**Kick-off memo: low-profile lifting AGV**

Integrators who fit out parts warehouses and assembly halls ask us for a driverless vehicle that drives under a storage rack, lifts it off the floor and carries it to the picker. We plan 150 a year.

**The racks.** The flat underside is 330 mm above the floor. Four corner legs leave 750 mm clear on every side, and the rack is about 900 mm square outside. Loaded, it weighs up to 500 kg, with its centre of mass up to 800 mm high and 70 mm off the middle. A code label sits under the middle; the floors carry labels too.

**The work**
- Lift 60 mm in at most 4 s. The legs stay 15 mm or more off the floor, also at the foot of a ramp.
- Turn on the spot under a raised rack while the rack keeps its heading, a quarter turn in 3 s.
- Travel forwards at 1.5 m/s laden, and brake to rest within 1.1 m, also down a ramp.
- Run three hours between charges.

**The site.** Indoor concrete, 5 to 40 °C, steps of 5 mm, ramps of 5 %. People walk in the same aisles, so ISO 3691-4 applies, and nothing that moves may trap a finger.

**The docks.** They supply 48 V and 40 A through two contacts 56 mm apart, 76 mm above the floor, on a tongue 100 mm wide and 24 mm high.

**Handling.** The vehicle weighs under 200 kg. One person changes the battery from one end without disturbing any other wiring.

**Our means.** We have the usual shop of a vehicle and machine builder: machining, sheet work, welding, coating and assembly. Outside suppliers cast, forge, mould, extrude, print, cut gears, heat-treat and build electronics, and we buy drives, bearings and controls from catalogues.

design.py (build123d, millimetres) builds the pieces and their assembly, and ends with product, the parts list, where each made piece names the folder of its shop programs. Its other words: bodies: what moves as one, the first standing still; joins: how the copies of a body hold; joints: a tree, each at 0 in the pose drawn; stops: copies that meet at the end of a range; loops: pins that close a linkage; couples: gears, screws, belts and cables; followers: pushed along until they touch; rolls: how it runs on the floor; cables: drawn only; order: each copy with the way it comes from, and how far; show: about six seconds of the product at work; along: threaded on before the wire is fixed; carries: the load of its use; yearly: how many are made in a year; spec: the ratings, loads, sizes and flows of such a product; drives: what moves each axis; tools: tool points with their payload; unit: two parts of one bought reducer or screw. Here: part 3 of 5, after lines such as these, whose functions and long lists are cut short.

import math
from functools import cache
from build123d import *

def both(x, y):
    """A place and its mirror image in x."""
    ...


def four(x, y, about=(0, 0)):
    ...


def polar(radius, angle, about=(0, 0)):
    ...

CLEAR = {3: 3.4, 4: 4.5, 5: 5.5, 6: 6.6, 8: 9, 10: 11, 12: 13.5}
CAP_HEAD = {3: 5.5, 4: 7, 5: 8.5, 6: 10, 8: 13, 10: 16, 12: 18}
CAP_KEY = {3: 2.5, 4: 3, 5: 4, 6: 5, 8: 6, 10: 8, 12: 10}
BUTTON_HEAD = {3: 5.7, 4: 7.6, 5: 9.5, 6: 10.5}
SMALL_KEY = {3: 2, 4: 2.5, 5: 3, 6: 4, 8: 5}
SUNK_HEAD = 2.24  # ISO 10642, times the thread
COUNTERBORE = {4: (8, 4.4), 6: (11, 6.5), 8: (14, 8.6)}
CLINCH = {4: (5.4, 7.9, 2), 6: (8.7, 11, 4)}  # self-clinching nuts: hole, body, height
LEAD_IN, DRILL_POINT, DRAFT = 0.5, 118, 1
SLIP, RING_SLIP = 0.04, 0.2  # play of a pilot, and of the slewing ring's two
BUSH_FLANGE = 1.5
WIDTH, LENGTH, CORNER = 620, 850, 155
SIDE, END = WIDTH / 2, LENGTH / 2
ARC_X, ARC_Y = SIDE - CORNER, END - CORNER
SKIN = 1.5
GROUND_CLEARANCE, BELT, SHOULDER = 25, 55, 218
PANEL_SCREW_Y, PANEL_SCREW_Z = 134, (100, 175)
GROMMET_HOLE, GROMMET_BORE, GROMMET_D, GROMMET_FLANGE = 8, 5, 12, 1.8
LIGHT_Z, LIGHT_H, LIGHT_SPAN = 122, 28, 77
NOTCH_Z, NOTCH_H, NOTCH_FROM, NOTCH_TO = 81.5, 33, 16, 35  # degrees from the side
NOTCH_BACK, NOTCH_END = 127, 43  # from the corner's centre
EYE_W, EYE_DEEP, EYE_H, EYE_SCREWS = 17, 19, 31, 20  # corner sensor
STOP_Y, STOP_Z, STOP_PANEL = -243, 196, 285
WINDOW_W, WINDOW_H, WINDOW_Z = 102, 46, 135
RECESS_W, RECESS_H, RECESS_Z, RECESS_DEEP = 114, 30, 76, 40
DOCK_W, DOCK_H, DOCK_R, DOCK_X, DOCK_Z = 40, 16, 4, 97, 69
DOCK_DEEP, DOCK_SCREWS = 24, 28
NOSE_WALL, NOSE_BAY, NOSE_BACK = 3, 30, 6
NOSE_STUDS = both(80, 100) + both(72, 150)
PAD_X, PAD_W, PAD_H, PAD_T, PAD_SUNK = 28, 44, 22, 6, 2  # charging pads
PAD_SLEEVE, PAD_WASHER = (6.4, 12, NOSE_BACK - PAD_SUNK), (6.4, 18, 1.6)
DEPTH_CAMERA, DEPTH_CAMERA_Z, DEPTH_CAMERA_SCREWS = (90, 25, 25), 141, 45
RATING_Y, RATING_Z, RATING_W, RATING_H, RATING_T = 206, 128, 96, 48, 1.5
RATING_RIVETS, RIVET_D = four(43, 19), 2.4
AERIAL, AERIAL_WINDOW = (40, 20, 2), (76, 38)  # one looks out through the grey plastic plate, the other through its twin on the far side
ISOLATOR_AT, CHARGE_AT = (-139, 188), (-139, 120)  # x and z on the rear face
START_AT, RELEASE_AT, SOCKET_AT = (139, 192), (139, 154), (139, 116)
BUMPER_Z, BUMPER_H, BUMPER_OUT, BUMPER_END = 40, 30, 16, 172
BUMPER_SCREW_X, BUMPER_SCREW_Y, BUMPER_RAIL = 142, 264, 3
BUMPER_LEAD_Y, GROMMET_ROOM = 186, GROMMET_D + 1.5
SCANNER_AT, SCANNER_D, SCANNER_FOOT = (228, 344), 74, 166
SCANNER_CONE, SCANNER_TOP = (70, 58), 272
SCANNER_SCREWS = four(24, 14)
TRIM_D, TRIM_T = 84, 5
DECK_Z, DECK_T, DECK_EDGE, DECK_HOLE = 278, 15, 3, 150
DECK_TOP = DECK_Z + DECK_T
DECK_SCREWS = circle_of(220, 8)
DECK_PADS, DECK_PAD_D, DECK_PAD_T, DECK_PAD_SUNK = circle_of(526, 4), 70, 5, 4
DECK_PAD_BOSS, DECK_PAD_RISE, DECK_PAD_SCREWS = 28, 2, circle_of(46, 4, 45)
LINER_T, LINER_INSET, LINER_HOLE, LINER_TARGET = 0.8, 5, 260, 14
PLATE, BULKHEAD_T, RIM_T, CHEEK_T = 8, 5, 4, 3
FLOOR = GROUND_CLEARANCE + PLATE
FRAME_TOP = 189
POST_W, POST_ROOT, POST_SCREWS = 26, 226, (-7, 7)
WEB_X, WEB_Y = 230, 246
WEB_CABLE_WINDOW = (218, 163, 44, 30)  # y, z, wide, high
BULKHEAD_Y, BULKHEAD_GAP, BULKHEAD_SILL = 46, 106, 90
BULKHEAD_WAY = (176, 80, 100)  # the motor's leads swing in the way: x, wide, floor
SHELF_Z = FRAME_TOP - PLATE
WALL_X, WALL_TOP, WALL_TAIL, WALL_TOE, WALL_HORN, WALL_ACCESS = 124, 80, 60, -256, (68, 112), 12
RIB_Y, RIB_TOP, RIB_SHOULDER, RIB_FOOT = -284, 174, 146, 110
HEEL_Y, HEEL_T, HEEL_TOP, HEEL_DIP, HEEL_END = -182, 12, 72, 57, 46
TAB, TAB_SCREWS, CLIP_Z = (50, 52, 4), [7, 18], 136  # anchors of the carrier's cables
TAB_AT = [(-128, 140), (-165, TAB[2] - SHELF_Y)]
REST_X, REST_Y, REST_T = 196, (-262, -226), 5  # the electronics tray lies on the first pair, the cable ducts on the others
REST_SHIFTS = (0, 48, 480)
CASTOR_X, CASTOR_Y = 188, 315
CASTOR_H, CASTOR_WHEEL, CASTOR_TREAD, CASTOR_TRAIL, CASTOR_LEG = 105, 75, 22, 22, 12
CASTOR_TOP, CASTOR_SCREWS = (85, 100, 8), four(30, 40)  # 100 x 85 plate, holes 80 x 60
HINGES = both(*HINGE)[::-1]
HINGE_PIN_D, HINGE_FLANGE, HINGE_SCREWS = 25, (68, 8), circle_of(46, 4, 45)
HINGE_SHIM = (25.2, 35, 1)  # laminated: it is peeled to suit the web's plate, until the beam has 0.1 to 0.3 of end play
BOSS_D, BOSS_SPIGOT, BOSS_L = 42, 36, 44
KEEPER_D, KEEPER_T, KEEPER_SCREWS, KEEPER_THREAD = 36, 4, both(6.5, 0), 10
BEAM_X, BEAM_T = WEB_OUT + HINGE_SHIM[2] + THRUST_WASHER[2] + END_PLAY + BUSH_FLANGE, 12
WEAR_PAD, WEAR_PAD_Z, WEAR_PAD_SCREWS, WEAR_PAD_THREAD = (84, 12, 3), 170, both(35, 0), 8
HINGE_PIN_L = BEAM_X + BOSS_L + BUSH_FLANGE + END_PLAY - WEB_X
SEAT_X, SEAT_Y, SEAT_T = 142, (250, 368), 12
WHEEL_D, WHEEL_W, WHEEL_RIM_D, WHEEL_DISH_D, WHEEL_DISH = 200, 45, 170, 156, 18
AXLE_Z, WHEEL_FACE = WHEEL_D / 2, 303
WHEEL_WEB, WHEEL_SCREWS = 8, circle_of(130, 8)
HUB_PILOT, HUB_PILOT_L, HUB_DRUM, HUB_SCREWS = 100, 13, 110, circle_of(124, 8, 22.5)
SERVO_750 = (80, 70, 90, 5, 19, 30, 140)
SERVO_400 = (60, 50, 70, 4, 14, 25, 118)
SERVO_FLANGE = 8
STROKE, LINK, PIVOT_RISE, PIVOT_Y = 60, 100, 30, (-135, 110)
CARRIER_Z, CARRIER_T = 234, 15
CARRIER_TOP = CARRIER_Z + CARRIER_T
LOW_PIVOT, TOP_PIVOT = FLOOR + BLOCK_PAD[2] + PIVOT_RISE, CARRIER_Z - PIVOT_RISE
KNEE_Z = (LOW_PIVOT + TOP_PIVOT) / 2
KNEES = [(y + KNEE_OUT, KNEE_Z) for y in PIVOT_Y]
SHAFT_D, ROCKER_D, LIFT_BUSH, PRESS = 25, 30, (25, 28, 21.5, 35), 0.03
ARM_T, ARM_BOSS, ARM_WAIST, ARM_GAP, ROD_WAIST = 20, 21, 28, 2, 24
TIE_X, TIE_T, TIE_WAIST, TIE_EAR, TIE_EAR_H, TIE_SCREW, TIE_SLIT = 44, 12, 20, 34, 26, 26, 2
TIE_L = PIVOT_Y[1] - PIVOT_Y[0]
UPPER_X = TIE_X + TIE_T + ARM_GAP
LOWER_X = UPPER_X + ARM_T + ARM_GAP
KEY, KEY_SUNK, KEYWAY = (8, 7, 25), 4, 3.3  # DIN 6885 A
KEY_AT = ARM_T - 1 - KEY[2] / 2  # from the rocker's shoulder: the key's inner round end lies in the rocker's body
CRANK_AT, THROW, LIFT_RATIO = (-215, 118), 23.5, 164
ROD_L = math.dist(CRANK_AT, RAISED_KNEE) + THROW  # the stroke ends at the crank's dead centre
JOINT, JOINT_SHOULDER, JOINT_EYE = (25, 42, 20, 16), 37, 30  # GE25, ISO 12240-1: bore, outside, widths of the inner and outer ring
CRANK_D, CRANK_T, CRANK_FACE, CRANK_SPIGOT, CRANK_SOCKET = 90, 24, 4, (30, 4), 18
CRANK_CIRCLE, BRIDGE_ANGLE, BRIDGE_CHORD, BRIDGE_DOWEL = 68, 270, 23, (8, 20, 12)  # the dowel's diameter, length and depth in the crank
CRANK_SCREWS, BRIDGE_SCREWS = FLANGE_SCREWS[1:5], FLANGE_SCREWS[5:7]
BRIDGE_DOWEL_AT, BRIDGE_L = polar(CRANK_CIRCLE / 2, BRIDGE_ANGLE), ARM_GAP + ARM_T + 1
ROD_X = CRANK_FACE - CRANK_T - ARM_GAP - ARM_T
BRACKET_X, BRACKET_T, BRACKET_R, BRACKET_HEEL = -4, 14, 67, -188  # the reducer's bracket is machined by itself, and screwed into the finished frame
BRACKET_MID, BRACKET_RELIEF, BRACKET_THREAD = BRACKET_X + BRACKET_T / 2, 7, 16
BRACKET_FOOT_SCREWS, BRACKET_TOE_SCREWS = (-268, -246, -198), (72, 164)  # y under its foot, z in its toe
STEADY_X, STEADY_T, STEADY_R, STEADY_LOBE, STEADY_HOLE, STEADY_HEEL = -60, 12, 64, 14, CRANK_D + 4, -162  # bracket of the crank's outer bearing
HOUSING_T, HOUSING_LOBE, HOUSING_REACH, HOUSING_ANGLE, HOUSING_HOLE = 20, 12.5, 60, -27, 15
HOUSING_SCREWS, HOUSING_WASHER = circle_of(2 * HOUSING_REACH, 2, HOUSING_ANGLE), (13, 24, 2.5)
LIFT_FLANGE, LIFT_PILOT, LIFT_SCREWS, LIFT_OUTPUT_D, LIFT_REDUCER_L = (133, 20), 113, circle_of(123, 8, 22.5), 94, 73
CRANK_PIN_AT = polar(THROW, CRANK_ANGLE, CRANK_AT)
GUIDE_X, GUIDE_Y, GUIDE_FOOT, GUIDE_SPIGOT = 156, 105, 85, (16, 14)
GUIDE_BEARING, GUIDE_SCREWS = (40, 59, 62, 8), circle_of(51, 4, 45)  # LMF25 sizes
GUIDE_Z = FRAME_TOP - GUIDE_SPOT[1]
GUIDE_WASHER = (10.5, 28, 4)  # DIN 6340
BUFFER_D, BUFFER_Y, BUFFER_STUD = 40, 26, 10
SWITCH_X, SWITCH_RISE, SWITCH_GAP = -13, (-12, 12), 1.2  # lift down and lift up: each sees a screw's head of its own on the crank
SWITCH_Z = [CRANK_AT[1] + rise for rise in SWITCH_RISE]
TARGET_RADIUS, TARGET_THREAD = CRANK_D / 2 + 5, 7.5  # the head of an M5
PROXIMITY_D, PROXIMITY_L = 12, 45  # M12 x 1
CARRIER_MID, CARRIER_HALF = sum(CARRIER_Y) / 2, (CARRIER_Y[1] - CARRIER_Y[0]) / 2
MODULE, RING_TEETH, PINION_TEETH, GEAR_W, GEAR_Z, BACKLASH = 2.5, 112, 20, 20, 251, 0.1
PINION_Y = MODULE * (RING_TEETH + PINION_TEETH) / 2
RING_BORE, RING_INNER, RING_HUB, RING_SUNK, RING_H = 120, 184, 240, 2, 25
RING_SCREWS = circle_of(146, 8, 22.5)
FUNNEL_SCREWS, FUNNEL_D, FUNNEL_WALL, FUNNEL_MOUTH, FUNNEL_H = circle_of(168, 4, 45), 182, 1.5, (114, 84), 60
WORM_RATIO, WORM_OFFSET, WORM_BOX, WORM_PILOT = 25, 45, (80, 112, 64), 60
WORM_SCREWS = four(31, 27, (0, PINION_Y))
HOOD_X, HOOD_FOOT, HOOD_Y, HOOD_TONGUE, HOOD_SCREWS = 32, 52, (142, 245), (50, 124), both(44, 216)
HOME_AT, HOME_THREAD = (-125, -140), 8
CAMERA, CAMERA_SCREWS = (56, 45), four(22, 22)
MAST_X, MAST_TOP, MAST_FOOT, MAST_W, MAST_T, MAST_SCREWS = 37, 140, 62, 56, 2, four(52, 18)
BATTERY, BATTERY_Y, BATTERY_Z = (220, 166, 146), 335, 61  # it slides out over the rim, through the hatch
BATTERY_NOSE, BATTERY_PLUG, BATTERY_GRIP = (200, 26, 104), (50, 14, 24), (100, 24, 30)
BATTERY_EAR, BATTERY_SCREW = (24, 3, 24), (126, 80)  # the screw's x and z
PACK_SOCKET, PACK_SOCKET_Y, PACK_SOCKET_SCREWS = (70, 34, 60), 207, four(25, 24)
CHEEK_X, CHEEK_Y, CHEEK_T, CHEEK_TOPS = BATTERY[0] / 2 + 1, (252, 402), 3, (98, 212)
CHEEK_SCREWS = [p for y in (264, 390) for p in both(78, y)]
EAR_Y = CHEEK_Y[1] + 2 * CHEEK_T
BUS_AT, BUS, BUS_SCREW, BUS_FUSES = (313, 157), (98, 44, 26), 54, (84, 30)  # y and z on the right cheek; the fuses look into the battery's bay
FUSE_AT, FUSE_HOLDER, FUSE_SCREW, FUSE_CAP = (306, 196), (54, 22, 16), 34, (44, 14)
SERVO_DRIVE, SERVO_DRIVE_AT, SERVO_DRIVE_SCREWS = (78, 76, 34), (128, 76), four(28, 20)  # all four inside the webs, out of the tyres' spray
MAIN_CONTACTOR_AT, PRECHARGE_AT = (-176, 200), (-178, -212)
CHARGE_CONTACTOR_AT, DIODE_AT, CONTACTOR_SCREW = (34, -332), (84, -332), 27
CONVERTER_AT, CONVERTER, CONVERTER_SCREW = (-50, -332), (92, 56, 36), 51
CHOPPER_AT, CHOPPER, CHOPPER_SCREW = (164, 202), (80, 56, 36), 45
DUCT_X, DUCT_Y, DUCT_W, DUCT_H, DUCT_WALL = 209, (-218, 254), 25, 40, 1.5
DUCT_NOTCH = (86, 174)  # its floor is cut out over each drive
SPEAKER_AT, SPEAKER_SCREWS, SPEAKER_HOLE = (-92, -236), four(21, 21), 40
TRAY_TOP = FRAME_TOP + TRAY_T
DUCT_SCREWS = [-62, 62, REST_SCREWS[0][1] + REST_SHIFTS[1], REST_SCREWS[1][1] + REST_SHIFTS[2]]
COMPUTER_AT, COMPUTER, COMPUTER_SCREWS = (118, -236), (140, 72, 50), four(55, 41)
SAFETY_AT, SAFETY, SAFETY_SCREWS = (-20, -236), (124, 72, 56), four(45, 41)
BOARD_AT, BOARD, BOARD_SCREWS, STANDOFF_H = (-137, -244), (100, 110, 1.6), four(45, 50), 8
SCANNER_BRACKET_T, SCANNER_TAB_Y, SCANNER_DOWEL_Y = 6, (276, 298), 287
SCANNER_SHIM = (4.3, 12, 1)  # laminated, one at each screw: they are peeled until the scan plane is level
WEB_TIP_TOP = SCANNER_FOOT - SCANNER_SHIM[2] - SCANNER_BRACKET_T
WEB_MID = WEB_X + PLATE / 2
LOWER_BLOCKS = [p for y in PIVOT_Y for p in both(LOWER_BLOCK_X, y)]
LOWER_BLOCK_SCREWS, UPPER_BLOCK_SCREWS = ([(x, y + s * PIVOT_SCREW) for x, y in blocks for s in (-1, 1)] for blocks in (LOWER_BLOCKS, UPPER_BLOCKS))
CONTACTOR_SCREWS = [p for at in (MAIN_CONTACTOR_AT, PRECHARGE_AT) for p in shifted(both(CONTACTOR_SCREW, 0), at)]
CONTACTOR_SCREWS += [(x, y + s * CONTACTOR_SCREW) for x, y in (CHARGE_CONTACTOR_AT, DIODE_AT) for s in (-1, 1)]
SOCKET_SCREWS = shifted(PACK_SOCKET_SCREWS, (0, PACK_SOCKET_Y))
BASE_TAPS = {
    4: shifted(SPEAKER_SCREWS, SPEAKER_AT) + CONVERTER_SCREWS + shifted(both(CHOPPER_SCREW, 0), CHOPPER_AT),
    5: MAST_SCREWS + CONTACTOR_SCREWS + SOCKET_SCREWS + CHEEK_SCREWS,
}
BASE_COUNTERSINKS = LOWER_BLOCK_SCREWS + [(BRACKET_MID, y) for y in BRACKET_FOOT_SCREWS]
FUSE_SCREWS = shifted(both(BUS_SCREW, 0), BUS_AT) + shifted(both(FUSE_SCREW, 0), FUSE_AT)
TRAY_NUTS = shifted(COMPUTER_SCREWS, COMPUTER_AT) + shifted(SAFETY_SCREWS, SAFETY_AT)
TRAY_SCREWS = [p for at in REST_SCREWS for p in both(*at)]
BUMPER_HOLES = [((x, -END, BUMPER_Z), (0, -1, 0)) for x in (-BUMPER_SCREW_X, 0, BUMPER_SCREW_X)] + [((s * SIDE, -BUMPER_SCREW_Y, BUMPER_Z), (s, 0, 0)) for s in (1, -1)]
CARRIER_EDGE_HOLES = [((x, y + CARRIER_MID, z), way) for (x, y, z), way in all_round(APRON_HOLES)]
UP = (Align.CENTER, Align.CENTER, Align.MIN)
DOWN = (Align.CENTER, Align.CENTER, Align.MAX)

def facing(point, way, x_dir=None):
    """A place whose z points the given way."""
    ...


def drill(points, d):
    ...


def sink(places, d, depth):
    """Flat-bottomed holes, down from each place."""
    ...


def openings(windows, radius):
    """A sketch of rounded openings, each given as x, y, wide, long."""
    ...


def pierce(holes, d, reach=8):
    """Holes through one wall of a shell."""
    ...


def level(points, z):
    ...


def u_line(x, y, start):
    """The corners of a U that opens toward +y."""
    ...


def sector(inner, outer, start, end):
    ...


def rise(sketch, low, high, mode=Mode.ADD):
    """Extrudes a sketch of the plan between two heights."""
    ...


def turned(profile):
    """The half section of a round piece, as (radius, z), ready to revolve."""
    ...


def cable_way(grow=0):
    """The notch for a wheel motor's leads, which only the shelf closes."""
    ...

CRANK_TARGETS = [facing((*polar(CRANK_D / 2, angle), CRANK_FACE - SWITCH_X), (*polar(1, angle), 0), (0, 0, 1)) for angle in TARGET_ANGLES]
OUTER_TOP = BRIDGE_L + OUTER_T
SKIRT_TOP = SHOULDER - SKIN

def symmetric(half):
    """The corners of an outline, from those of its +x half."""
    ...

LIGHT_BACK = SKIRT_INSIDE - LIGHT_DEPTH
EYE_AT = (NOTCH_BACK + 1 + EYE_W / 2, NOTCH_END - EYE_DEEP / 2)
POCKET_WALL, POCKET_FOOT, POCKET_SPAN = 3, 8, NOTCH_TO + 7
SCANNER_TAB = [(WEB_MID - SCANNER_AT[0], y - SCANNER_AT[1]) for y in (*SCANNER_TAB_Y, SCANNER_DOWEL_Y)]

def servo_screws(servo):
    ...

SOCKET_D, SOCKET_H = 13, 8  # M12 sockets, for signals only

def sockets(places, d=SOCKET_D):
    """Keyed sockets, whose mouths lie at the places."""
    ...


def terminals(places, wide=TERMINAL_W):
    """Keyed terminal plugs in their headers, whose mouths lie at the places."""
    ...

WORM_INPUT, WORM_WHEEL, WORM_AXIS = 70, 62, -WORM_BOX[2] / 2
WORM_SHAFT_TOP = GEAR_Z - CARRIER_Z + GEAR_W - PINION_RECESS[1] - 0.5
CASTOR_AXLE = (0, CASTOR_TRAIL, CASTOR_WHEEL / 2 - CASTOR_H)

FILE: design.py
@cache
def make_castor_wheels():
    with BuildPart() as wheels:
        with Locations(*[facing((s * ((CASTOR_LEG + CASTOR_TREAD) / 2 + 0.5), *CASTOR_AXLE[1:]), (1, 0, 0)) for s in (1, -1)]):
            Cylinder(CASTOR_WHEEL / 2, CASTOR_TREAD)
        fillet(wheels.edges().filter_by(GeomType.CIRCLE), 3)
        with Locations(facing(CASTOR_AXLE, (1, 0, 0))):
            Cylinder(8, 2 * CASTOR_LEG)
    return wheels.part


@cache
def make_bush(bore, outside, length, flange):
    with BuildPart() as bush:
        revolve(turned([
            (bore / 2, BUSH_FLANGE), (flange / 2, BUSH_FLANGE), (flange / 2, 0), (outside / 2, 0),
            (outside / 2, BUSH_FLANGE - length + 0.6), (outside / 2 - 0.2, BUSH_FLANGE - length), (bore / 2, BUSH_FLANGE - length),
        ]), Axis.Z)
    return bush.part


@cache
def make_spherical_bearing():
    bore, outside, inner, outer = (size / 2 for size in JOINT)
    half = [(outside, outer - LEAD_IN), (outside - LEAD_IN, outer), (bore + 3.5, outer), (bore + 2, inner), (bore + LEAD_IN, inner), (bore, inner - LEAD_IN)]
    with BuildPart() as bearing:
        revolve(turned(half + [(r, -z) for r, z in half[::-1]]), Axis.Z)
    return bearing.part


@cache
def make_guide_bearing():
    outside, length, flange, thick = GUIDE_BEARING
    with BuildPart() as bearing:
        with Locations((0, 0, thick)):
            Cylinder((outside - SLIP) / 2, length, align=DOWN)
        chamfer(bearing.edges().group_by(Axis.Z)[0], 0.8)
        Cylinder(flange / 2, thick, align=UP)
        Hole(SHAFT_D / 2 + 0.05)
        drill(GUIDE_SCREWS, CLEAR[5])
        sink(level(GUIDE_SCREWS, thick), 9, 5)
    return bearing.part


@cache
def make_key():
    with BuildPart() as key:
        with BuildSketch():
            SlotOverall(KEY[2], KEY[0])
        extrude(amount=KEY[1])
    return key.part


@cache
def make_buffer(d, high, stud, length):
    with BuildPart() as buffer:
        Cylinder(d / 2, high, align=UP)
        Cylinder(stud / 2, length, align=DOWN)
    return buffer.part


@cache
def make_bumper():
    with BuildPart() as bumper:
        with BuildLine() as path:
            FilletPolyline(*level(u_line(SIDE, END, BUMPER_END), BUMPER_Z), radius=CORNER)
        with BuildSketch(Plane((SIDE, -BUMPER_END, BUMPER_Z), (1, 0, 0), (0, -1, 0))):
            SlotOverall(2 * BUMPER_OUT, BUMPER_H)
            split(bisect_by=Plane.YZ)
        sweep(path=path.wire())
        with Locations(*[facing(*hole) for hole in BUMPER_HOLES]):
            Cylinder(CLEAR[4] / 2, BUMPER_OUT, align=UP, mode=Mode.SUBTRACT)
            with Locations((0, 0, BUMPER_RAIL)):
                Cylinder(4.5, BUMPER_OUT, align=UP, mode=Mode.SUBTRACT)
        with BuildSketch(Plane.YZ.offset(SIDE)), Locations((-BUMPER_END, BUMPER_Z)):  # the lead leaves here
            SlotCenterToCenter(2 * (BUMPER_LEAD_Y - BUMPER_END), GROMMET_ROOM)
        extrude(amount=GROMMET_FLANGE + 0.2, mode=Mode.SUBTRACT)
    return bumper.part


SCANNER_SOCKETS = [(-SCANNER_D / 2 - SOCKET_H + 2, y, 20) for y in (-8, 8)]


@cache
def make_scanner():
    r, neck, top = SCANNER_D / 2, SHOULDER + TRIM_T - SCANNER_FOOT, SCANNER_TOP - SCANNER_FOOT
    low, high = (d / 2 for d in SCANNER_CONE)
    with BuildPart() as scanner:
        revolve(turned([(0, 0), (r, 0), (r, neck), (low, neck + 1), (high, top - 6), (high + 1, top - 6), (high + 1, top - 1), (high, top), (0, top)]), Axis.Z)
        sink([facing(p, (0, 0, -1)) for p in level(SCANNER_SCREWS, 0)], 4, 10)
        sockets([facing(p, (-1, 0, 0)) for p in SCANNER_SOCKETS])
    return scanner.part


PANEL_NECK, PANEL_NUT = 13, 6  # threaded neck and ring nut of the panel devices


@cache
def make_panel_device(thread, collar, high):
    with BuildPart() as body:
        Cylinder(collar / 2, high, align=UP)
        fillet(body.edges().group_by(Axis.Z)[-1], 1)
        Cylinder(thread / 2, PANEL_NECK, align=DOWN)
    return body.part


STOP_COLLAR, STOP_HEAD, STOP_RISE = (29.5, 9), (40, 25), 39


@cache
def make_stop_head():
    with BuildPart() as head:
        with Locations((0, 0, STOP_RISE)):
            Cylinder(STOP_HEAD[0] / 2, STOP_HEAD[1], align=DOWN)
        fillet(head.edges().group_by(Axis.Z)[-1], 5)
        fillet(head.edges().group_by(Axis.Z)[0], 1.5)
        with Locations((0, 0, STOP_COLLAR[1])):
            Cylinder(9, STOP_HEAD[1], align=UP)
    return head.part


@cache
def make_switch_knob(collar):
    with BuildPart() as knob:
        add(make_panel_device(22, collar, 4))
        with BuildSketch():
            SlotOverall(collar - 4, 10, rotation=90)
        extrude(amount=14)
    return knob.part


@cache
def make_key_switch():
    with BuildPart() as switch:
        add(make_panel_device(22, 29, 10))
        with Locations((0, 0, 10)):  # keyhole
            Box(2.5, 9, 12, align=DOWN, mode=Mode.SUBTRACT)
    return switch.part


@cache
def make_panel_nut(thread):
    with BuildPart() as nut:
        with BuildSketch():
            RegularPolygon(thread / 2 + 3.5, 8)
        extrude(amount=PANEL_NUT)
        Hole(thread / 2)
    return nut.part


CONTACT_DEEP, CONTACT_COLLAR, RELEASE_BLOCK = 42, 4, (32, 30)


@cache
def make_contact_block(wide, high):
    with BuildPart() as block:
        with Locations((0, 0, -PANEL_NECK)):
            Box(wide, high, CONTACT_DEEP - PANEL_NECK, align=DOWN)
            Cylinder(14, 2, align=DOWN)
            Cylinder(14, CONTACT_COLLAR, align=UP)  # screws onto the neck
            Cylinder(11, CONTACT_COLLAR, align=UP, mode=Mode.SUBTRACT)
        sink([facing(p, (0, 0, -1)) for p in level(four(wide / 2 - 6, high / 4), -CONTACT_DEEP)], 5.5, 2)  # terminals
    return block.part


@cache
def make_led_strip():
    with BuildPart() as led:
        rise(sector(LIGHT_BACK + 2.5, LIGHT_BACK + 4.5, 3 - LIGHT_SPAN / 2, LIGHT_SPAN / 2 - 3), -6, 6)
    return led.part


@cache
def make_corner_sensor():
    with BuildPart() as sensor:
        with Locations(EYE_AT):
            Box(EYE_W, EYE_DEEP, EYE_H)
        sink([facing((EYE_AT[0] - EYE_W / 2, EYE_AT[1], s * EYE_SCREWS / 2), (-1, 0, 0)) for s in (1, -1)], 3, 8)
        sink([facing((EYE_AT[0], NOTCH_END, s * 7), (0, 1, 0)) for s in (1, -1)], 10, 0.5)  # lenses
    return sensor.part


@cache
def make_docking_sensor():
    with BuildPart() as sensor:
        with BuildSketch():
            RectangleRounded(DOCK_W - 0.6, DOCK_H - 0.6, DOCK_R)
        extrude(amount=DOCK_DEEP - 2)
        sink(level(both(10, 0), DOCK_DEEP - 2), 11, 0.5)  # transducers
        sink([facing(p, (0, 0, -1)) for p in level(both(DOCK_SCREWS / 2, 0), 0)], 3, 8)
    return sensor.part


@cache
def make_depth_camera():
    wide, high, deep = DEPTH_CAMERA
    with BuildPart() as camera:
        with BuildSketch():
            SlotOverall(wide, high)
        extrude(amount=deep)
        sink([(x, 0, deep) for x in (-32, -10, 18, 32)], 9, 1)  # lenses and projector
        sink([facing(p, (0, 0, -1)) for p in level(both(DEPTH_CAMERA_SCREWS / 2, 0), 0)], 3, 8)
    return camera.part


@cache
def make_aerial():
    with BuildPart() as aerial:
        Box(*AERIAL, align=UP)
    return aerial.part


CAMERA_SOCKET = (0, CAMERA[0] / 2 + SOCKET_H, 18)


@cache
def make_code_camera(hole):
    side, high = CAMERA
    with BuildPart() as camera:
        with BuildSketch():
            RectangleRounded(side, side, 5)
        extrude(amount=high - 15)
        Cylinder(22, high, align=UP)  # ring light
        sink([(0, 0, high)], 20, 3)
        drill(CAMERA_SCREWS, hole)
        sockets([facing(CAMERA_SOCKET, (0, 1, 0))])
    return camera.part


@cache
def make_proximity_switch():
    with BuildPart() as switch:
        Cylinder(PROXIMITY_D / 2, PROXIMITY_L, align=DOWN)
        chamfer(switch.edges().filter_by(GeomType.CIRCLE), 0.6)
    return switch.part


PLUG_Z = BATTERY_Z + 4 + BATTERY_PLUG[2] / 2


@cache
def make_battery():
    wide, long, high = BATTERY
    (x, z), front = BATTERY_SCREW, (Align.CENTER, Align.MAX, Align.MIN)
    with BuildPart() as battery:
        Box(wide, long, high, align=UP)
        fillet(battery.edges().filter_by(Axis.Y), 4)
        with Locations((0, -long / 2)):  # the management board lies in the nose
            Box(*BATTERY_NOSE, align=front)
        with Locations((0, -long / 2 - BATTERY_NOSE[1], PLUG_Z - BATTERY_Z)):
            Box(*BATTERY_PLUG, align=(Align.CENTER, Align.MAX, Align.CENTER))
        with Locations(*[(s * (wide + BATTERY_EAR[0]) / 2, EAR_Y - BATTERY_Y + BATTERY_EAR[1] / 2, z - BATTERY_Z) for s in (1, -1)]):
            Box(*BATTERY_EAR)
        pierce([((s * x, EAR_Y - BATTERY_Y + BATTERY_EAR[1], z - BATTERY_Z), (0, 1, 0)) for s in (1, -1)], CLEAR[6], BATTERY_EAR[1])
        with Locations((0, long / 2, high / 2)):  # sunk grip, with a lip for the fingers
            Box(*BATTERY_GRIP, align=front, mode=Mode.SUBTRACT)
        with Locations((0, long / 2, high / 2 + 2 * BATTERY_GRIP[2] / 3)):
            Box(BATTERY_GRIP[0], 3, BATTERY_GRIP[2] / 3, align=front)
    return battery.part


FOOT_T = 3  # mounting feet of the small units


def boxed_unit(size, screws, thread, mouths=(), ports=()):
    """A case on a foot plate, with terminals on top or sockets sunk in its front."""
    wide, long, high = size
    reach = [max(size[k] / 2, *(abs(p[k]) + thread + 1 for p in screws)) for k in (0, 1)]
    with BuildPart() as unit:
        Box(wide, long, high, align=UP)
        fillet(unit.edges().filter_by(Axis.Z), 3)
        Box(2 * reach[0], 2 * reach[1], FOOT_T, align=UP)
        drill(screws, CLEAR[thread])
        if mouths:
            terminals(level(mouths, high + SOCKET_H))
        if ports:
            with Locations(*[facing((x, -long / 2, z), (0, -1, 0)) for x, z in ports]):
                Box(*PORT, align=DOWN, mode=Mode.SUBTRACT)
    return unit.part


# The sockets of computer and safety controller look forward, with 62 to the lid's flange for plug and bend
PORT = (12, 9, 2)
COMPUTER_SOCKETS = [(19 * k - 57, z) for z in (16, 38) for k in range(7)]  # RJ45, USB, SMA and terminal plugs
SAFETY_SOCKETS = [(17 * k - 51, z) for z in (14, 30, 46) for k in range(7)]  # terminal plugs
BUS_SOCKETS = [(14 * k - 42, y) for y in (12, -12) for k in range(7)]
PACK_SOCKETS = [(-PACK_SOCKET[0] / 2 - SOCKET_H, y, z) for z in (46, 18) for y in (8, -8)]  # plus, minus, CAN, charging
CONVERTER_SOCKETS = [(18 * k - 36, 0) for k in range(5)]
CHOPPER_SOCKETS = [(-26, -10)]
CONTACTOR, CONTACTOR_SOCKETS = (46, 40, 58), [(-12, -10), (12, -10), (0, 10)]
PRECHARGE, PRECHARGE_SOCKETS = (46, 40, 30), both(-12, -10)
DIODE, DIODE_SOCKETS = (46, 40, 26), [(0, -10), (0, 10)]
FUSE_SOCKETS = both(16, 0)
# Plugs on the top of a drive: place, row and width. The outer row has a pitch of 7.62 and takes 6 mm2
DRIVE_PLUGS = {
    "motor": (0, 26, 38), "supply": (-30, 26, 16), "limits": (30, 26, 16),
    **{name: (19 * k - 28.5, 9, 15) for k, name in enumerate(("safety", "CAN in", "CAN out", "encoder"))},
}
DRIVE_SOCKETS = [(x, SERVO_DRIVE[1] / 2 + SOCKET_H, row) for x, row, _ in DRIVE_PLUGS.values()]


@cache
def make_computer():
    return boxed_unit(COMPUTER, COMPUTER_SCREWS, 4, ports=COMPUTER_SOCKETS)


@cache
def make_safety_controller():
    return boxed_unit(SAFETY, SAFETY_SCREWS, 4, ports=SAFETY_SOCKETS)


@cache
def make_brake_chopper():
    return boxed_unit(CHOPPER, both(CHOPPER_SCREW, 0), 4, CHOPPER_SOCKETS)


@cache
def make_precharge_relay():
    return boxed_unit(PRECHARGE, [(0, s * CONTACTOR_SCREW) for s in (1, -1)], 5, PRECHARGE_SOCKETS)


@cache
def make_charge_diode():
    return boxed_unit(DIODE, [(0, s * CONTACTOR_SCREW) for s in (1, -1)], 5, DIODE_SOCKETS)


@cache
def make_converter():
    return boxed_unit(CONVERTER, both(CONVERTER_SCREW, 0), 4, CONVERTER_SOCKETS)


@cache
def make_contactor():
    return boxed_unit(CONTACTOR, [(0, s * CONTACTOR_SCREW) for s in (1, -1)], 5, CONTACTOR_SOCKETS)


def fuse_panel(size, screw, mouths, cap, count):
    """Wired from behind: its fuses stand in a cap under its foot, which looks through the cheek."""
    with BuildPart() as panel:
        add(boxed_unit(size, both(screw, 0), 4, mouths))
        Box(*cap, CHEEK_T, align=DOWN)
        with Locations((0, 0, -CHEEK_T)), GridLocations(cap[0] / count, 0, count, 1):
            Box(cap[0] / count - 4, cap[1] - 6, 1, align=UP, mode=Mode.SUBTRACT)
    return panel.part


@cache
def make_distribution_block():
    return fuse_panel(BUS, BUS_SCREW, BUS_SOCKETS, BUS_FUSES, 8)


@cache
def make_fuse_holder():
    return fuse_panel(FUSE_HOLDER, FUSE_SCREW, FUSE_SOCKETS, FUSE_CAP, 1)


@cache
def make_battery_socket():
    wide, deep, high = BATTERY_PLUG
    with BuildPart() as socket:
        add(boxed_unit(PACK_SOCKET, PACK_SOCKET_SCREWS, 5))
        with Locations((0, PACK_SOCKET[1] / 2, PLUG_Z - FLOOR)):
            Box(wide + 0.2, deep, high + 0.2, align=(Align.CENTER, Align.MAX, Align.CENTER), mode=Mode.SUBTRACT)
        terminals([facing(p, (-1, 0, 0)) for p in PACK_SOCKETS])
    return socket.part


DUCT_SIDE, DUCT_LIP, DUCT_BARB = DUCT_W / 2 - DUCT_WALL, DUCT_H - DUCT_WALL, 0.5
DUCT_CATCH = [(DUCT_SIDE, DUCT_LIP - 3.5), (DUCT_SIDE, DUCT_LIP - 2.5), (DUCT_SIDE + DUCT_BARB, DUCT_LIP - 2), (DUCT_SIDE + DUCT_BARB, DUCT_LIP)]


def duct_length(half):
    with BuildPart() as length:
        with BuildSketch(Plane.XZ.offset(-DUCT_Y[1])):
            Polygon(*symmetric(half), align=None)
        extrude(amount=DUCT_Y[1] - DUCT_Y[0])
    return length.part


@cache
def make_cable_duct():
    """Its walls are closed, so that no lead can reach the carrier's apron"""
    neck, (near, far) = DUCT_LIP - 6, DUCT_NOTCH
    with BuildPart() as duct:
        add(duct_length([(DUCT_W / 2, 0), (DUCT_W / 2, neck), *DUCT_CATCH, (DUCT_SIDE - DUCT_WALL, DUCT_LIP), (DUCT_SIDE - DUCT_WALL, neck + 2), (DUCT_SIDE, neck), (DUCT_SIDE, DUCT_WALL)]))
        rise(openings([(0, s * (near + far) / 2, 2 * DUCT_SIDE - 1, far - near) for s in (1, -1)], 4), 0, DUCT_WALL, Mode.SUBTRACT)
        drill([(0, y) for y in DUCT_SCREWS], CLEAR[4])
    return duct.part


@cache
def make_duct_lid():
    return duct_length([*DUCT_CATCH[::-1], (DUCT_W / 2, DUCT_CATCH[0][1]), (DUCT_W / 2, DUCT_H)])


@cache
def make_servo_drive():
    wide, high, deep = SERVO_DRIVE
    with BuildPart() as drive:
        Box(wide, high, deep, align=UP)
        with Locations((0, 0, deep)):
            with GridLocations(0, 8, 1, 7):  # fins
                Box(wide, 4, 4, align=DOWN, mode=Mode.SUBTRACT)
        drill(SERVO_DRIVE_SCREWS, CLEAR[4])
        sink(level(SERVO_DRIVE_SCREWS, deep), 9, deep - 5)
        for point, (_, _, plug) in zip(DRIVE_SOCKETS, DRIVE_PLUGS.values()):
            terminals([facing(point, (0, 1, 0))], plug)
    return drive.part


SPEAKER_H = 26


@cache
def make_speaker():
    with BuildPart() as speaker:
        with BuildSketch():
            RectangleRounded(52, 52, 4)
        extrude(amount=FOOT_T)
        revolve(turned([(0, 0), (23, 0), (23, FOOT_T), (17, 16), (17, SPEAKER_H), (0, SPEAKER_H)]), Axis.Z)
        Cone(20, 8, 10, align=UP, mode=Mode.SUBTRACT)
        drill(SPEAKER_SCREWS, CLEAR[4])
    return speaker.part


@cache
def make_grommet():
    with BuildPart() as grommet:
        with Locations((0, 0, GROMMET_FLANGE / 2), (0, 0, -SKIN - GROMMET_FLANGE / 2)):
            Cylinder(GROMMET_D / 2, GROMMET_FLANGE)
        fillet(grommet.edges().filter_by(GeomType.CIRCLE), 0.4 * GROMMET_FLANGE)
        Cylinder(GROMMET_HOLE / 2, SKIN, align=DOWN)
        Hole(GROMMET_BORE / 2)
    return grommet.part


GUARD_WALL, GUARD_LIP, GUARD_GRIP = 1, 3, 0.2


@cache
def make_edge_guard():
    _, _, wide, high = WEB_CABLE_WINDOW
    with BuildPart() as guard:
        rise(openings([(0, 0, wide, high)], 8), 0, PLATE)
        for low in (-GUARD_WALL, PLATE):
            rise(openings([(0, 0, wide + 2 * GUARD_LIP, high + 2 * GUARD_LIP)], 8 + GUARD_LIP), low, low + GUARD_WALL)
        rise(openings([(0, 0, wide - 2 * GUARD_WALL, high - 2 * GUARD_WALL)], 8 - GUARD_WALL), -GUARD_WALL, PLATE + GUARD_WALL, Mode.SUBTRACT)
    return guard.part


@cache
def make_bulkhead_guard():
    with BuildPart() as guard:
        rise(cable_way(), 0, BULKHEAD_T)
        for low, high in ((-GUARD_WALL, GUARD_GRIP), (BULKHEAD_T - GUARD_GRIP, BULKHEAD_T + GUARD_WALL)):  # its lips grip the plate
            rise(cable_way(GUARD_LIP), low, high)
        rise(cable_way(-GUARD_WALL), -GUARD_WALL, BULKHEAD_T + GUARD_WALL, Mode.SUBTRACT)
    return guard.part


CLIP_W, CLIP_T, CLIP_REACH, CLIP_END = 10, 1.2, 8, 5  # the screw lies 8 from the cable's side


@cache
def make_cable_clip(d):
    """A P-clip, screwed shut: its screw is on z, and the cable runs along y"""
    axis = (-CLIP_REACH - d / 2, d / 2 + CLIP_T)
    with BuildPart() as clip:
        with BuildSketch(Plane.XZ):
            with Locations((axis[0], 0)):
                Rectangle(CLIP_END - axis[0], 2 * CLIP_T, align=Align.MIN)
            with Locations(axis):
                Circle(d / 2 + CLIP_T)
                Circle(d / 2, mode=Mode.SUBTRACT)
        extrude(amount=CLIP_W / 2, both=True)
        fillet(clip.edges().filter_by(Axis.Z).group_by(Axis.X)[-1], 4)
        Hole(2.2)
    return clip.part


LUG_PALM, LUG_TUBE, LUG_REACH, LUG_BARREL = (11, 2), 6.8, 20.5, 9


@cache
def make_cable_lug():
    wide, thick = LUG_PALM
    with BuildPart() as lug:
        with BuildSketch():
            Circle(wide / 2)
            Rectangle(LUG_REACH - LUG_BARREL + 1, LUG_TUBE - 1, align=(Align.MIN, Align.CENTER))
            Circle(PAD_WASHER[0] / 2, mode=Mode.SUBTRACT)
        extrude(amount=thick)
        with BuildSketch(Plane.YZ.offset(LUG_REACH)), Locations((0, LUG_TUBE / 2)):
            Circle(LUG_TUBE / 2)
        extrude(amount=-LUG_BARREL)
    return lug.part


# Standard fasteners


@cache
def make_screw(standard, d, length):
    r, tip = d / 2, min(0.12 * d, 0.6)
    shank = [(0, -length), (r - tip, -length), (r, tip - length)]
    with BuildPart() as screw:
        if standard == "ISO4762":
            head, top, key = CAP_HEAD[d] / 2, d, CAP_KEY[d]
            revolve(turned(shank + [(r, 0), (head, 0), (head, 0.9 * top), (0.9 * head, top), (0, top)]), Axis.Z)
        elif standard == "ISO7380":
            head, top, key = BUTTON_HEAD[d] / 2, 0.55 * d, SMALL_KEY[d]
            with BuildSketch(Plane.XZ):
                with BuildLine():
                    Polyline((0.42 * head, top), (0, top), *shank, (r, 0), (head, 0), (head, 0.15 * top))
                    RadiusArc((0.42 * head, top), (head, 0.15 * top), 1.1 * head)
                make_face()
            revolve(axis=Axis.Z)
        else:
            head, top, key = SUNK_HEAD * r, 0, SMALL_KEY[d]
            revolve(turned(shank + [(r, r - head), (head, 0), (0, 0)]), Axis.Z)
        with BuildSketch(Plane.XY.offset(top)):
            RegularPolygon(key / 2, 6, major_radius=False)
        extrude(amount=-0.55 * key, mode=Mode.SUBTRACT)
    return screw.part


@cache
def make_nut(d, flats, high):
    with BuildPart() as nut:
        with BuildSketch():
            RegularPolygon(flats / 2, 6, major_radius=False)
        extrude(amount=high)
        Hole(d / 2)
    return nut.part


@cache
def make_ring(bore, outside, high):
    """A washer or a standoff."""
    with BuildPart() as ring:
        Cylinder(outside / 2, high, align=UP)
        Hole(bore / 2)
    return ring.part


@cache
def make_dowel(d, length):
    with BuildPart() as dowel:
        Cylinder(d / 2, length, align=UP)
        chamfer(dowel.edges().filter_by(GeomType.CIRCLE), d / 10)
    return dowel.part


@cache
def make_clinch_nut(d):
    hole, body, high = CLINCH[d]
    with BuildPart() as nut:
        Cylinder(body / 2, high, align=UP)
        Cylinder(hole / 2, 0.9, align=DOWN)
        Hole(d / 2)
    return nut.part


STUD_L = 12


@cache
def make_weld_stud():
    with BuildPart() as stud:
        revolve(turned([(0, 0), (2.75, 0), (2.75, 1), (2, 1), (2, STUD_L - 0.4), (1.6, STUD_L), (0, STUD_L)]), Axis.Z)
    return stud.part


@cache
def make_rivet():
    r, back = RIVET_D / 2, -RATING_T - SKIN
    with BuildPart() as rivet:
        revolve(turned([(0, 1), (1.2, 0.9), (2.5, 0.35), (2.5, 0), (r, 0), (r, back), (1.75, back - 0.3), (1.75, back - 1.2), (r, back - RIVET_D), (0, back - RIVET_D)]), Axis.Z)
    return rivet.part


# Where each copy stands

HERE, QUARTER_TURN, HALF_TURN = (Location((0, 0, 0), (0, 0, angle)) for angle in (0, 90, 180))
ENDS = (HERE, HALF_TURN)  # front and rear, or left (+x) and right
SIDES = (1, -1)
OVER = Location((0, 0, 0), (180, 0, 0))


def lengthwise(x, y=0, z=0):
    """For a plate whose sketch lies in y and z, and whose thickness runs from x toward +x."""
    return facing((x, y, z), (1, 0, 0))


def pair(x, thickness, y=0, z=0):
    return [lengthwise(x, y, z), lengthwise(-x - thickness, y, z)]


def flipped(z, thickness):
    """For a flat plate on the left, and the same plate turned over on the right."""
    return [Pos(0, 0, z), Location((0, 0, z + thickness), (0, 180, 0))]


def toward(x, start, end, way=1):
    """For a link from start to end, both given in y and z."""
    return facing((x, *start), (way, 0, 0), (0, end[0] - start[0], end[1] - start[1]))


def on(frames, points, z=0, turn=HERE):
    return [frame * Pos(x, y, z) * turn for frame in frames for x, y in points]


def out_of(holes, by=0, turn=HERE):
    return [facing(*hole) * Pos(0, 0, by) * turn for hole in holes]


MIDDLE = [(0, 0)]
CASTORS = [Pos(x, y, CASTOR_H) for x, y in four(CASTOR_X, CASTOR_Y)]
BEAMS = [facing((s * BEAM_X, 0, 0), (s, 0, 0)) for s in SIDES]
BOSSES, HINGE_PINS = ([facing((s * x, *at), (s, 0, 0)) for at in HINGES for s in SIDES] for x in (BEAM_X, WEB_X))
REAR_SEATS = flipped(CASTOR_H, SEAT_T)
WEAR_PADS = [Pos(s * (BEAM_X + BEAM_T / 2), 0, WEAR_PAD_Z) * QUARTER_TURN for s in SIDES]
DRIVES = on(BEAMS, [(0, AXLE_Z)])
HUBS = on(DRIVES, MIDDLE, BEAM_T - HUB_PILOT_L)
WHEELS = on(DRIVES, MIDDLE, WHEEL_FACE - WHEEL_W - BEAM_X)
POSTS = [end * Pos(0, y) for end in ENDS for y in (-PANEL_SCREW_Y, PANEL_SCREW_Y)]
LIFT_MOTOR = facing((BRACKET_X + BRACKET_T + LIFT_REDUCER_L, *CRANK_AT), (-1, 0, 0))
CRANK = toward(CRANK_FACE, CRANK_AT, CRANK_PIN_AT, -1)
OUTER_CRANK = CRANK * Pos(0, 0, CRANK_T)
HOUSING = toward(STEADY_X - HOUSING_T, CRANK_AT, polar(HOUSING_REACH, HOUSING_ANGLE, CRANK_AT))
LOWER_LINKS = [((y, LOW_PIVOT), knee) for y, knee in zip(PIVOT_Y, KNEES)]
UPPER_LINKS = [((y, TOP_PIVOT), knee) for y, knee in zip(PIVOT_Y, KNEES)]
LINKS = [(LOWER_X, link) for link in LOWER_LINKS] + [(UPPER_X, link) for link in UPPER_LINKS]
ARMS = [toward(side * x, *link, side) for x, link in LINKS for side in SIDES]
BLOCKS = [toward(side * (x + ARM_T + ARM_GAP), pivot, (pivot[0] + side * (1 if pivot[1] < KNEE_Z else -1), pivot[1]), side) for x, (pivot, _) in LINKS for side in SIDES]
TIES = [toward(side * TIE_X, *KNEES[::side], side) for side in SIDES]
ROD = toward(ROD_X, CRANK_PIN_AT, KNEES[0])
WORM_BOX_AT = Pos(0, PINION_Y, CARRIER_Z)
TURN_MOTOR = WORM_BOX_AT * facing((-WORM_BOX[0] / 2, WORM_OFFSET, WORM_AXIS), (1, 0, 0), (0, -1, 0))
PINION = WORM_BOX_AT * Rot(0, 0, 180 / PINION_TEETH)
GUIDES = [Pos(x, y) for x, y in four(GUIDE_X, GUIDE_Y)]
SCANNERS = [end * HALF_TURN * Pos(*SCANNER_AT, SCANNER_FOOT) for end in ENDS]
SCANNER_BRACKETS = on(SCANNERS, MIDDLE, WEB_TIP_TOP - SCANNER_FOOT)
CORNERS = [end * Pos(side * ARC_X, -ARC_Y, LIGHT_Z) * Rot(0, 0, side * 45 - 90) * turn for end in ENDS for side, turn in zip(SIDES, (HERE, OVER))]
NOTCHES = [end * Pos(side * ARC_X, -ARC_Y, NOTCH_Z) * turn for end in ENDS for side, turn in zip(SIDES, (OVER, HALF_TURN))]
STOPS = [end * lengthwise(STOP_PANEL, STOP_Y, STOP_Z) for end in ENDS]
NOSE = facing((0, SKIN - END, 0), (0, 1, 0), (-1, 0, 0))
PADS = on([NOSE], both(PAD_X, RECESS_Z), RECESS_DEEP - SKIN + PAD_SUNK, OVER)
NOSE_END = RECESS_DEEP - SKIN + NOSE_BACK
ISOLATOR, CHARGE, START, RELEASE, SERVICE = (facing((x, END, z), (0, 1, 0)) for x, z in (ISOLATOR_AT, CHARGE_AT, START_AT, RELEASE_AT, SOCKET_AT))
RATINGS = [end * lengthwise(SIDE, RATING_Y, RATING_Z) for end in ENDS[::-1]]
HATCH = facing((0, END, 0), (0, 1, 0), (-1, 0, 0))
# Lift and right wheel at the front, left wheel and deck turn at the rear
SERVO_DRIVES = [facing((s * WEB_X, way * SERVO_DRIVE_AT[0], SERVO_DRIVE_AT[1]), (-s, 0, 0)) for way in (-1, 1) for s in SIDES]
FUSES = [facing((-CHEEK_X - CHEEK_T, *at), (-1, 0, 0)) for at in (BUS_AT, FUSE_AT)]
EARS = [facing((x, EAR_Y, z), (0, 1, 0)) for x, z in both(*BATTERY_SCREW)]
DUCTS = [Pos(s * DUCT_X, 0, FRAME_TOP) for s in SIDES]
BULKHEADS = [end * Plane.XZ.offset(BULKHEAD_Y).location for end in ENDS]
SWITCHES = [facing((SWITCH_X, RIB_Y, z), (0, 1, 0)) for z in SWITCH_Z]
SWITCH_OUT = CRANK_AT[0] - TARGET_RADIUS - SWITCH_GAP - RIB_Y
HOME_FACE = DECK_Z - 4.5
RING_TOP = CARRIER_TOP - RING_SUNK + RING_H
BOARD_Z = FRAME_TOP + STANDOFF_H

TABS = [lengthwise(TAB_AT[0][0] - TAB[2], TAB_AT[0][1]), Pos(*TAB_AT[1]) * Plane.XZ.location]
CLIPS = [TABS[0] * Pos(x, CLIP_Z) * OVER * turn for x, turn in zip(TAB_SCREWS, (HERE, HALF_TURN))] + [TABS[1] * Pos(TAB_SCREWS[1], CLIP_Z, TAB[2])]
CLIP_SIZES = (10, 5, 3)
PAD_BACKS = on([NOSE], both(PAD_X, RECESS_Z), NOSE_END)

AT = {
    "Base plate": [Pos(0, 0, GROUND_CLEARANCE)],
    "Web": pair(WEB_X, PLATE),
    "Bulkhead": BULKHEADS,
    "Shelf": [end * Pos(0, 0, SHELF_Z) for end in ENDS],
    "Rim": ENDS,
    "Block pad": on([HERE], LOWER_BLOCKS, FLOOR),
    "Castor wall": pair(WALL_X, PLATE),
    "Cross rib": [Plane.XZ.offset(-RIB_Y).location],
    "Heel rib": [Plane.XZ.offset(-HEEL_Y - HEEL_T).location],
    "Cable tab": TABS,
    "Lift bracket": [lengthwise(BRACKET_X, *CRANK_AT)],
    "Bracket foot screw": on([HERE], BASE_COUNTERSINKS[len(LOWER_BLOCK_SCREWS):], GROUND_CLEARANCE, OVER),
    "Bracket toe screw": [facing((BRACKET_MID, RIB_Y - PLATE, z), (0, -1, 0)) for z in BRACKET_TOE_SCREWS],
    "Bearing bracket": [lengthwise(STEADY_X, *CRANK_AT)],
    "Tray rest": [Pos(0, y) * at for y in REST_SHIFTS for at in flipped(FRAME_TOP - REST_T, REST_T)],
    "Left castor beam": BEAMS[:1],
    "Right castor beam": BEAMS[1:],
    "Left bogie beam": BEAMS[:1],
    "Right bogie beam": BEAMS[1:],
    "Wear pad": WEAR_PADS,
    "Wear pad screw": on(WEAR_PADS, WEAR_PAD_SCREWS, WEAR_PAD[2]),
    "Hinge boss": BOSSES,
    "Castor plate": [HALF_TURN * at for at in REAR_SEATS[::-1]] + REAR_SEATS,
    "Hinge bush": [boss * Pos(0, 0, z) * turn for boss in BOSSES for z, turn in ((0, OVER), (BOSS_L, HERE))],
    "Hinge pin": HINGE_PINS,
    "Hinge screw": on(HINGE_PINS, HINGE_SCREWS, -HINGE_FLANGE[1], OVER),
    "Hinge shim": on(HINGE_PINS, MIDDLE, PLATE),
    "Thrust washer": on(HINGE_PINS, MIDDLE, PLATE + HINGE_SHIM[2]),
    "Keeper": on(HINGE_PINS, MIDDLE, HINGE_PIN_L),
    "Keeper screw": on(HINGE_PINS, KEEPER_SCREWS, HINGE_PIN_L + KEEPER_T),
    "Castor top": CASTORS,
    "Castor fork": CASTORS,
    "Castor wheels": CASTORS,
    "Castor screw": on(CASTORS, CASTOR_SCREWS, SEAT_T),
    "Hub housing": HUBS,
    "Hub drum": HUBS,
    "Hub sun": HUBS,
    "Hub screw": on(DRIVES, HUB_SCREWS, COUNTERBORE[6][1], OVER),
    "Wheel motor": HUBS,
    "Wheel rotor": HUBS,
    "Wheel motor screw": on(HUBS, servo_screws(SERVO_750), -SERVO_FLANGE, OVER),
    "Wheel rim": WHEELS,
    "Tyre": WHEELS,
    "Wheel screw": on(WHEELS, WHEEL_SCREWS, WHEEL_W - WHEEL_DISH),
    "Lift reducer": [LIFT_MOTOR],
    "Lift flange": [CRANK],
    "Lift input": [LIFT_MOTOR],
    "Lift reducer screw": on([LIFT_MOTOR], LIFT_SCREWS, LIFT_REDUCER_L - LIFT_FLANGE[1], OVER),
    "Lift motor": [LIFT_MOTOR],
    "Lift rotor": [LIFT_MOTOR],
    "Motor screw": on([LIFT_MOTOR, TURN_MOTOR], servo_screws(SERVO_400), -SERVO_FLANGE, OVER),
    "Crank": [CRANK],
    "Crank screw": on([CRANK], CRANK_SCREWS, CRANK_T - COUNTERBORE[8][1]),
    "Crank dowel": on([CRANK], [BRIDGE_DOWEL_AT], CRANK_T - BRIDGE_DOWEL[2]),
    "Crank pin": on([CRANK], [(THROW, 0)], CRANK_T - CRANK_SOCKET),
    "Outer crank": [OUTER_CRANK],
    "Bridge screw": on([OUTER_CRANK], BRIDGE_SCREWS, OUTER_TOP - COUNTERBORE[8][1]),
    "Crank target": [CRANK * at for at in CRANK_TARGETS],
    "Bearing housing": [HOUSING],
    "Crank bearing": on([HOUSING], MIDDLE, HOUSING_T - JOINT[3] / 2),
    "Housing washer": on([HOUSING], both(HOUSING_REACH, 0), 0, OVER),
    "Housing screw": on([HOUSING], both(HOUSING_REACH, 0), -HOUSING_WASHER[2], OVER),
    "Connecting rod": [ROD],
    "Rod bush": on([ROD], MIDDLE, ARM_T),
    "Rod bearing": on([ROD], [(ROD_L, 0)], ARM_T / 2),
    "Lift arm": ARMS,
    "Arm bush": on(ARMS, [(LINK, 0)], 0, OVER),
    "Lower rocker": [toward(0, *link) for link in LOWER_LINKS],
    "Upper rocker": [toward(0, *link) for link in UPPER_LINKS],
    "Key": [arm * facing((SHAFT_D / 2 - KEY_SUNK, 0, KEY_AT), (1, 0, 0), (0, 0, 1)) for arm in ARMS],
    "Knee shaft": [lengthwise(0, *knee) for knee in KNEES],
    "Tie rod": TIES,
    "Clamp screw": [tie * facing((x, TIE_EAR_H / 2, TIE_T / 2), (0, 1, 0)) for tie in TIES for x in (-TIE_SCREW, TIE_L + TIE_SCREW)],
    "Pivot block": BLOCKS,
    "Block bush": on(BLOCKS, MIDDLE, 0, OVER),
    "Block dowel": [block * facing((0, 8 - PIVOT_RISE, ARM_T / 2), (0, -1, 0)) for block in BLOCKS],
    "Lower block screw": on([HERE], LOWER_BLOCK_SCREWS, GROUND_CLEARANCE, OVER),
    "Upper block screw": on([HERE], UPPER_BLOCK_SCREWS, CARRIER_TOP - COUNTERBORE[8][1]),
    "Guide bearing": on(GUIDES, MIDDLE, GUIDE_Z),
    "Guide bearing screw": on(GUIDES, GUIDE_SCREWS, GUIDE_Z + GUIDE_BEARING[3] - 5),
    "Guide shaft": on(GUIDES, MIDDLE, GUIDE_FOOT),
    "Guide washer": on(GUIDES, MIDDLE, CARRIER_TOP),
    "Guide screw": on(GUIDES, MIDDLE, CARRIER_TOP + GUIDE_WASHER[2]),
    "Buffer": on([HERE], four(GUIDE_X, BUFFER_Y), FRAME_TOP),
    "Foot screw": on([HERE], MAST_SCREWS, FLOOR + MAST_T) + on([HERE], CONTACTOR_SCREWS + SOCKET_SCREWS, FLOOR + FOOT_T),
    "Proximity switch": on(SWITCHES, MIDDLE, SWITCH_OUT) + [Pos(*HOME_AT, HOME_FACE)],
    "Switch nut": on(SWITCHES, MIDDLE, -PLATE, OVER) + [Pos(*HOME_AT, CARRIER_TOP)],
    "Camera mast": ENDS,
    "Rack camera": [Pos(0, 0, MAST_TOP)],
    "Floor camera": [Location((0, 0, MAST_TOP - MAST_T), (0, 180, 0))],
    "Camera screw": on([HERE], CAMERA_SCREWS, MAST_TOP + CAMERA[1] - 15),
    "Carrier": [Pos(0, 0, CARRIER_Z)],
    "Carrier apron": [Pos(0, CARRIER_MID, CARRIER_Z) * end for end in ENDS],
    "Apron screw": [Pos(0, 0, CARRIER_Z) * at for at in out_of(CARRIER_EDGE_HOLES, SKIN)],
    "Worm box": [WORM_BOX_AT],
    "Worm output": [PINION],
    "Worm input": [TURN_MOTOR],
    "Worm box screw": on([HERE], WORM_SCREWS, CARRIER_TOP - COUNTERBORE[6][1]),
    "Turn motor": [TURN_MOTOR],
    "Turn rotor": [TURN_MOTOR],
    "Pinion": on([PINION], MIDDLE, GEAR_Z - CARRIER_Z),
    "Pinion washer": on([PINION], MIDDLE, WORM_SHAFT_TOP + 0.5),
    "Pinion screw": on([PINION], MIDDLE, WORM_SHAFT_TOP + 0.5 + 1.6),
    "Slewing inner ring": [HERE],
    "Slewing outer ring": [HERE],
    "Ring screw": on([HERE], RING_SCREWS, RING_TOP - COUNTERBORE[8][1]),
    "Camera funnel": [Pos(0, 0, RING_TOP)],
    "Camera pane": [Pos(0, 0, RING_TOP + FUNNEL_WALL - FUNNEL_H)],
    "Pinion hood": [HERE],
    "Hood screw": on([HERE], HOOD_SCREWS, CARRIER_TOP + SKIN),
    "Funnel screw": on([HERE], FUNNEL_SCREWS, RING_TOP + FUNNEL_WALL),
    "Deck": [Pos(0, 0, DECK_Z)],
    "Deck liner": [Pos(0, 0, DECK_Z - LINER_T)],
    "Deck screw": on([HERE], DECK_SCREWS, DECK_TOP - COUNTERBORE[8][1]),
    "Deck pad": on([HERE], DECK_PADS, DECK_TOP - DECK_PAD_SUNK),
    "Pad screw": on([Pos(*at) for at in DECK_PADS], DECK_PAD_SCREWS, DECK_TOP - DECK_PAD_SUNK + DECK_PAD_T),
    "Home target": on([HERE], [HOME_AT], DECK_Z, OVER),
    "Battery": [Pos(0, BATTERY_Y, BATTERY_Z)],
    "Battery socket": [Pos(0, PACK_SOCKET_Y, FLOOR)],
    "Battery cheek": [HERE],
    "Fuse cheek": [HERE],
    "Cheek screw": on([HERE], CHEEK_SCREWS, FLOOR + CHEEK_T),
    "Cheek nut": on(EARS, MIDDLE, -CHEEK_T, OVER),
    "Battery screw": on(EARS, MIDDLE, BATTERY_EAR[1]),
    "Fuse holder": FUSES[1:],
    "Fuse screw": [facing((-CHEEK_X - CHEEK_T - FOOT_T, y, z), (-1, 0, 0)) for y, z in FUSE_SCREWS],
    "Contactor": [Pos(*MAIN_CONTACTOR_AT, FLOOR) * QUARTER_TURN, Pos(*CHARGE_CONTACTOR_AT, FLOOR)],
    "Precharge relay": [Pos(*PRECHARGE_AT, FLOOR) * QUARTER_TURN],
    "Brake chopper": [Pos(*CHOPPER_AT, FLOOR)],
    "Converter": [Pos(*CONVERTER_AT, FLOOR)],
    "Speaker": [Pos(*SPEAKER_AT, FLOOR)],
    "Unit screw": on([HERE], BASE_TAPS[4], FLOOR + FOOT_T),
    "Tray screw": on([HERE], TRAY_NUTS, TRAY_TOP + FOOT_T) + on([HERE], TRAY_SCREWS, TRAY_TOP),
    "Distribution block": FUSES[:1],
    "Charge diode": [Pos(*DIODE_AT, FLOOR)],
    "Cable duct": DUCTS,
    "Duct lid": DUCTS,
    "Duct screw": on(DUCTS, [(0, y) for y in DUCT_SCREWS], DUCT_WALL),
    "Bulkhead guard": on(BULKHEADS, both(BULKHEAD_WAY[0], 0)),
    "Edge guard": on(pair(WEB_X, PLATE), both(*WEB_CABLE_WINDOW[:2])),
    "Power clip": CLIPS[:1],
    "Encoder clip": CLIPS[1:2],
    "Sensor clip": CLIPS[2:],
    "Clip screw": on(CLIPS, MIDDLE, 2 * CLIP_T),
    "Servo drive": SERVO_DRIVES,
    "Servo drive screw": on(SERVO_DRIVES, SERVO_DRIVE_SCREWS, 5),
    "Electronics tray": [Pos(0, 0, FRAME_TOP)],
    "Tray nut": on([HERE], TRAY_NUTS, FRAME_TOP, OVER),
    "Standoff": on([Pos(*BOARD_AT)], BOARD_SCREWS, FRAME_TOP),
    "Body board": [Pos(*BOARD_AT, BOARD_Z)],
    "Board screw": on([Pos(*BOARD_AT)], BOARD_SCREWS, BOARD_Z + BOARD[2]),
    "Computer": [Pos(*COMPUTER_AT, TRAY_TOP)],
    "Safety controller": [Pos(*SAFETY_AT, TRAY_TOP)],
    "Scanner": SCANNERS,
    "Scanner shim": on(SCANNERS, SCANNER_SCREWS, -SCANNER_SHIM[2]),
    "Scanner bracket": SCANNER_BRACKETS,
    "Scanner screw": on(SCANNER_BRACKETS, SCANNER_SCREWS, 0, OVER),
    "Bracket screw": on(SCANNER_BRACKETS, SCANNER_TAB[:2], SCANNER_BRACKET_T),
    "Scanner dowel": on(SCANNER_BRACKETS, SCANNER_TAB[2:], SCANNER_BRACKET_T - 12),
    "Scanner trim": on(SCANNERS, MIDDLE, SHOULDER - SCANNER_FOOT),
    "Panel post": POSTS,
    "Post screw": on(POSTS, [(WEB_MID, y) for y in POST_SCREWS], FRAME_TOP + RIM_T),
    "Front skirt": [HERE],
    "Rear skirt": [HALF_TURN],
    "Ledge": [end * Pos(0, 0, SKIRT_TOP) for end in ENDS],
    "Neck": ENDS,
    "Stop pocket": [end * lengthwise(STOP_PANEL) for end in ENDS],
    "Stop plate": [end * lengthwise(STOP_PANEL - SKIN) for end in ENDS],
    "Stop body": STOPS,
    "Stop head": STOPS,
    "Stop nut": on(STOPS, MIDDLE, -SKIN, OVER),
    "Stop contacts": STOPS,
    "Light housing": CORNERS,
    "Light strip": CORNERS,
    "Diffuser": CORNERS,
    "Sensor pocket": NOTCHES,
    "Corner sensor": NOTCHES,
    "Sensor screw": [at * facing((NOTCH_BACK - POCKET_WALL, EYE_AT[1], s * EYE_SCREWS / 2), (-1, 0, 0)) for at in NOTCHES for s in SIDES]
    + on([NOSE], both(DEPTH_CAMERA_SCREWS / 2, DEPTH_CAMERA_Z), NOSE_BAY + NOSE_WALL)
    + on(on([NOSE], both(DOCK_X, DOCK_Z)), both(DOCK_SCREWS / 2, 0), DOCK_DEEP + NOSE_WALL),
    "Nose": [NOSE],
    "Nose stud": on([NOSE], NOSE_STUDS),
    "Nose washer": on([NOSE], NOSE_STUDS, NOSE_WALL),
    "Nose nut": on([NOSE], NOSE_STUDS, NOSE_WALL + 1),
    "Window": on([NOSE], [(0, WINDOW_Z)], -SKIN),
    "Depth camera": on([NOSE], [(0, DEPTH_CAMERA_Z)], NOSE_BAY, OVER),
    "Aerial": on(RATINGS, MIDDLE, 0, OVER),
    "Docking sensor": on([NOSE], both(DOCK_X, DOCK_Z), DOCK_DEEP, OVER),
    "Charging pad": PADS,
    "Pad bolt": on(PADS, MIDDLE, PAD_T),
    "Pad sleeve": on(PAD_BACKS, MIDDLE, -PAD_SLEEVE[2]),
    "Pad washer": PAD_BACKS,
    "Cable lug": on(PAD_BACKS, MIDDLE, PAD_WASHER[2], Rot(0, 0, 90)),
    "Pad nut": on(PAD_BACKS, MIDDLE, PAD_WASHER[2] + LUG_PALM[1]),
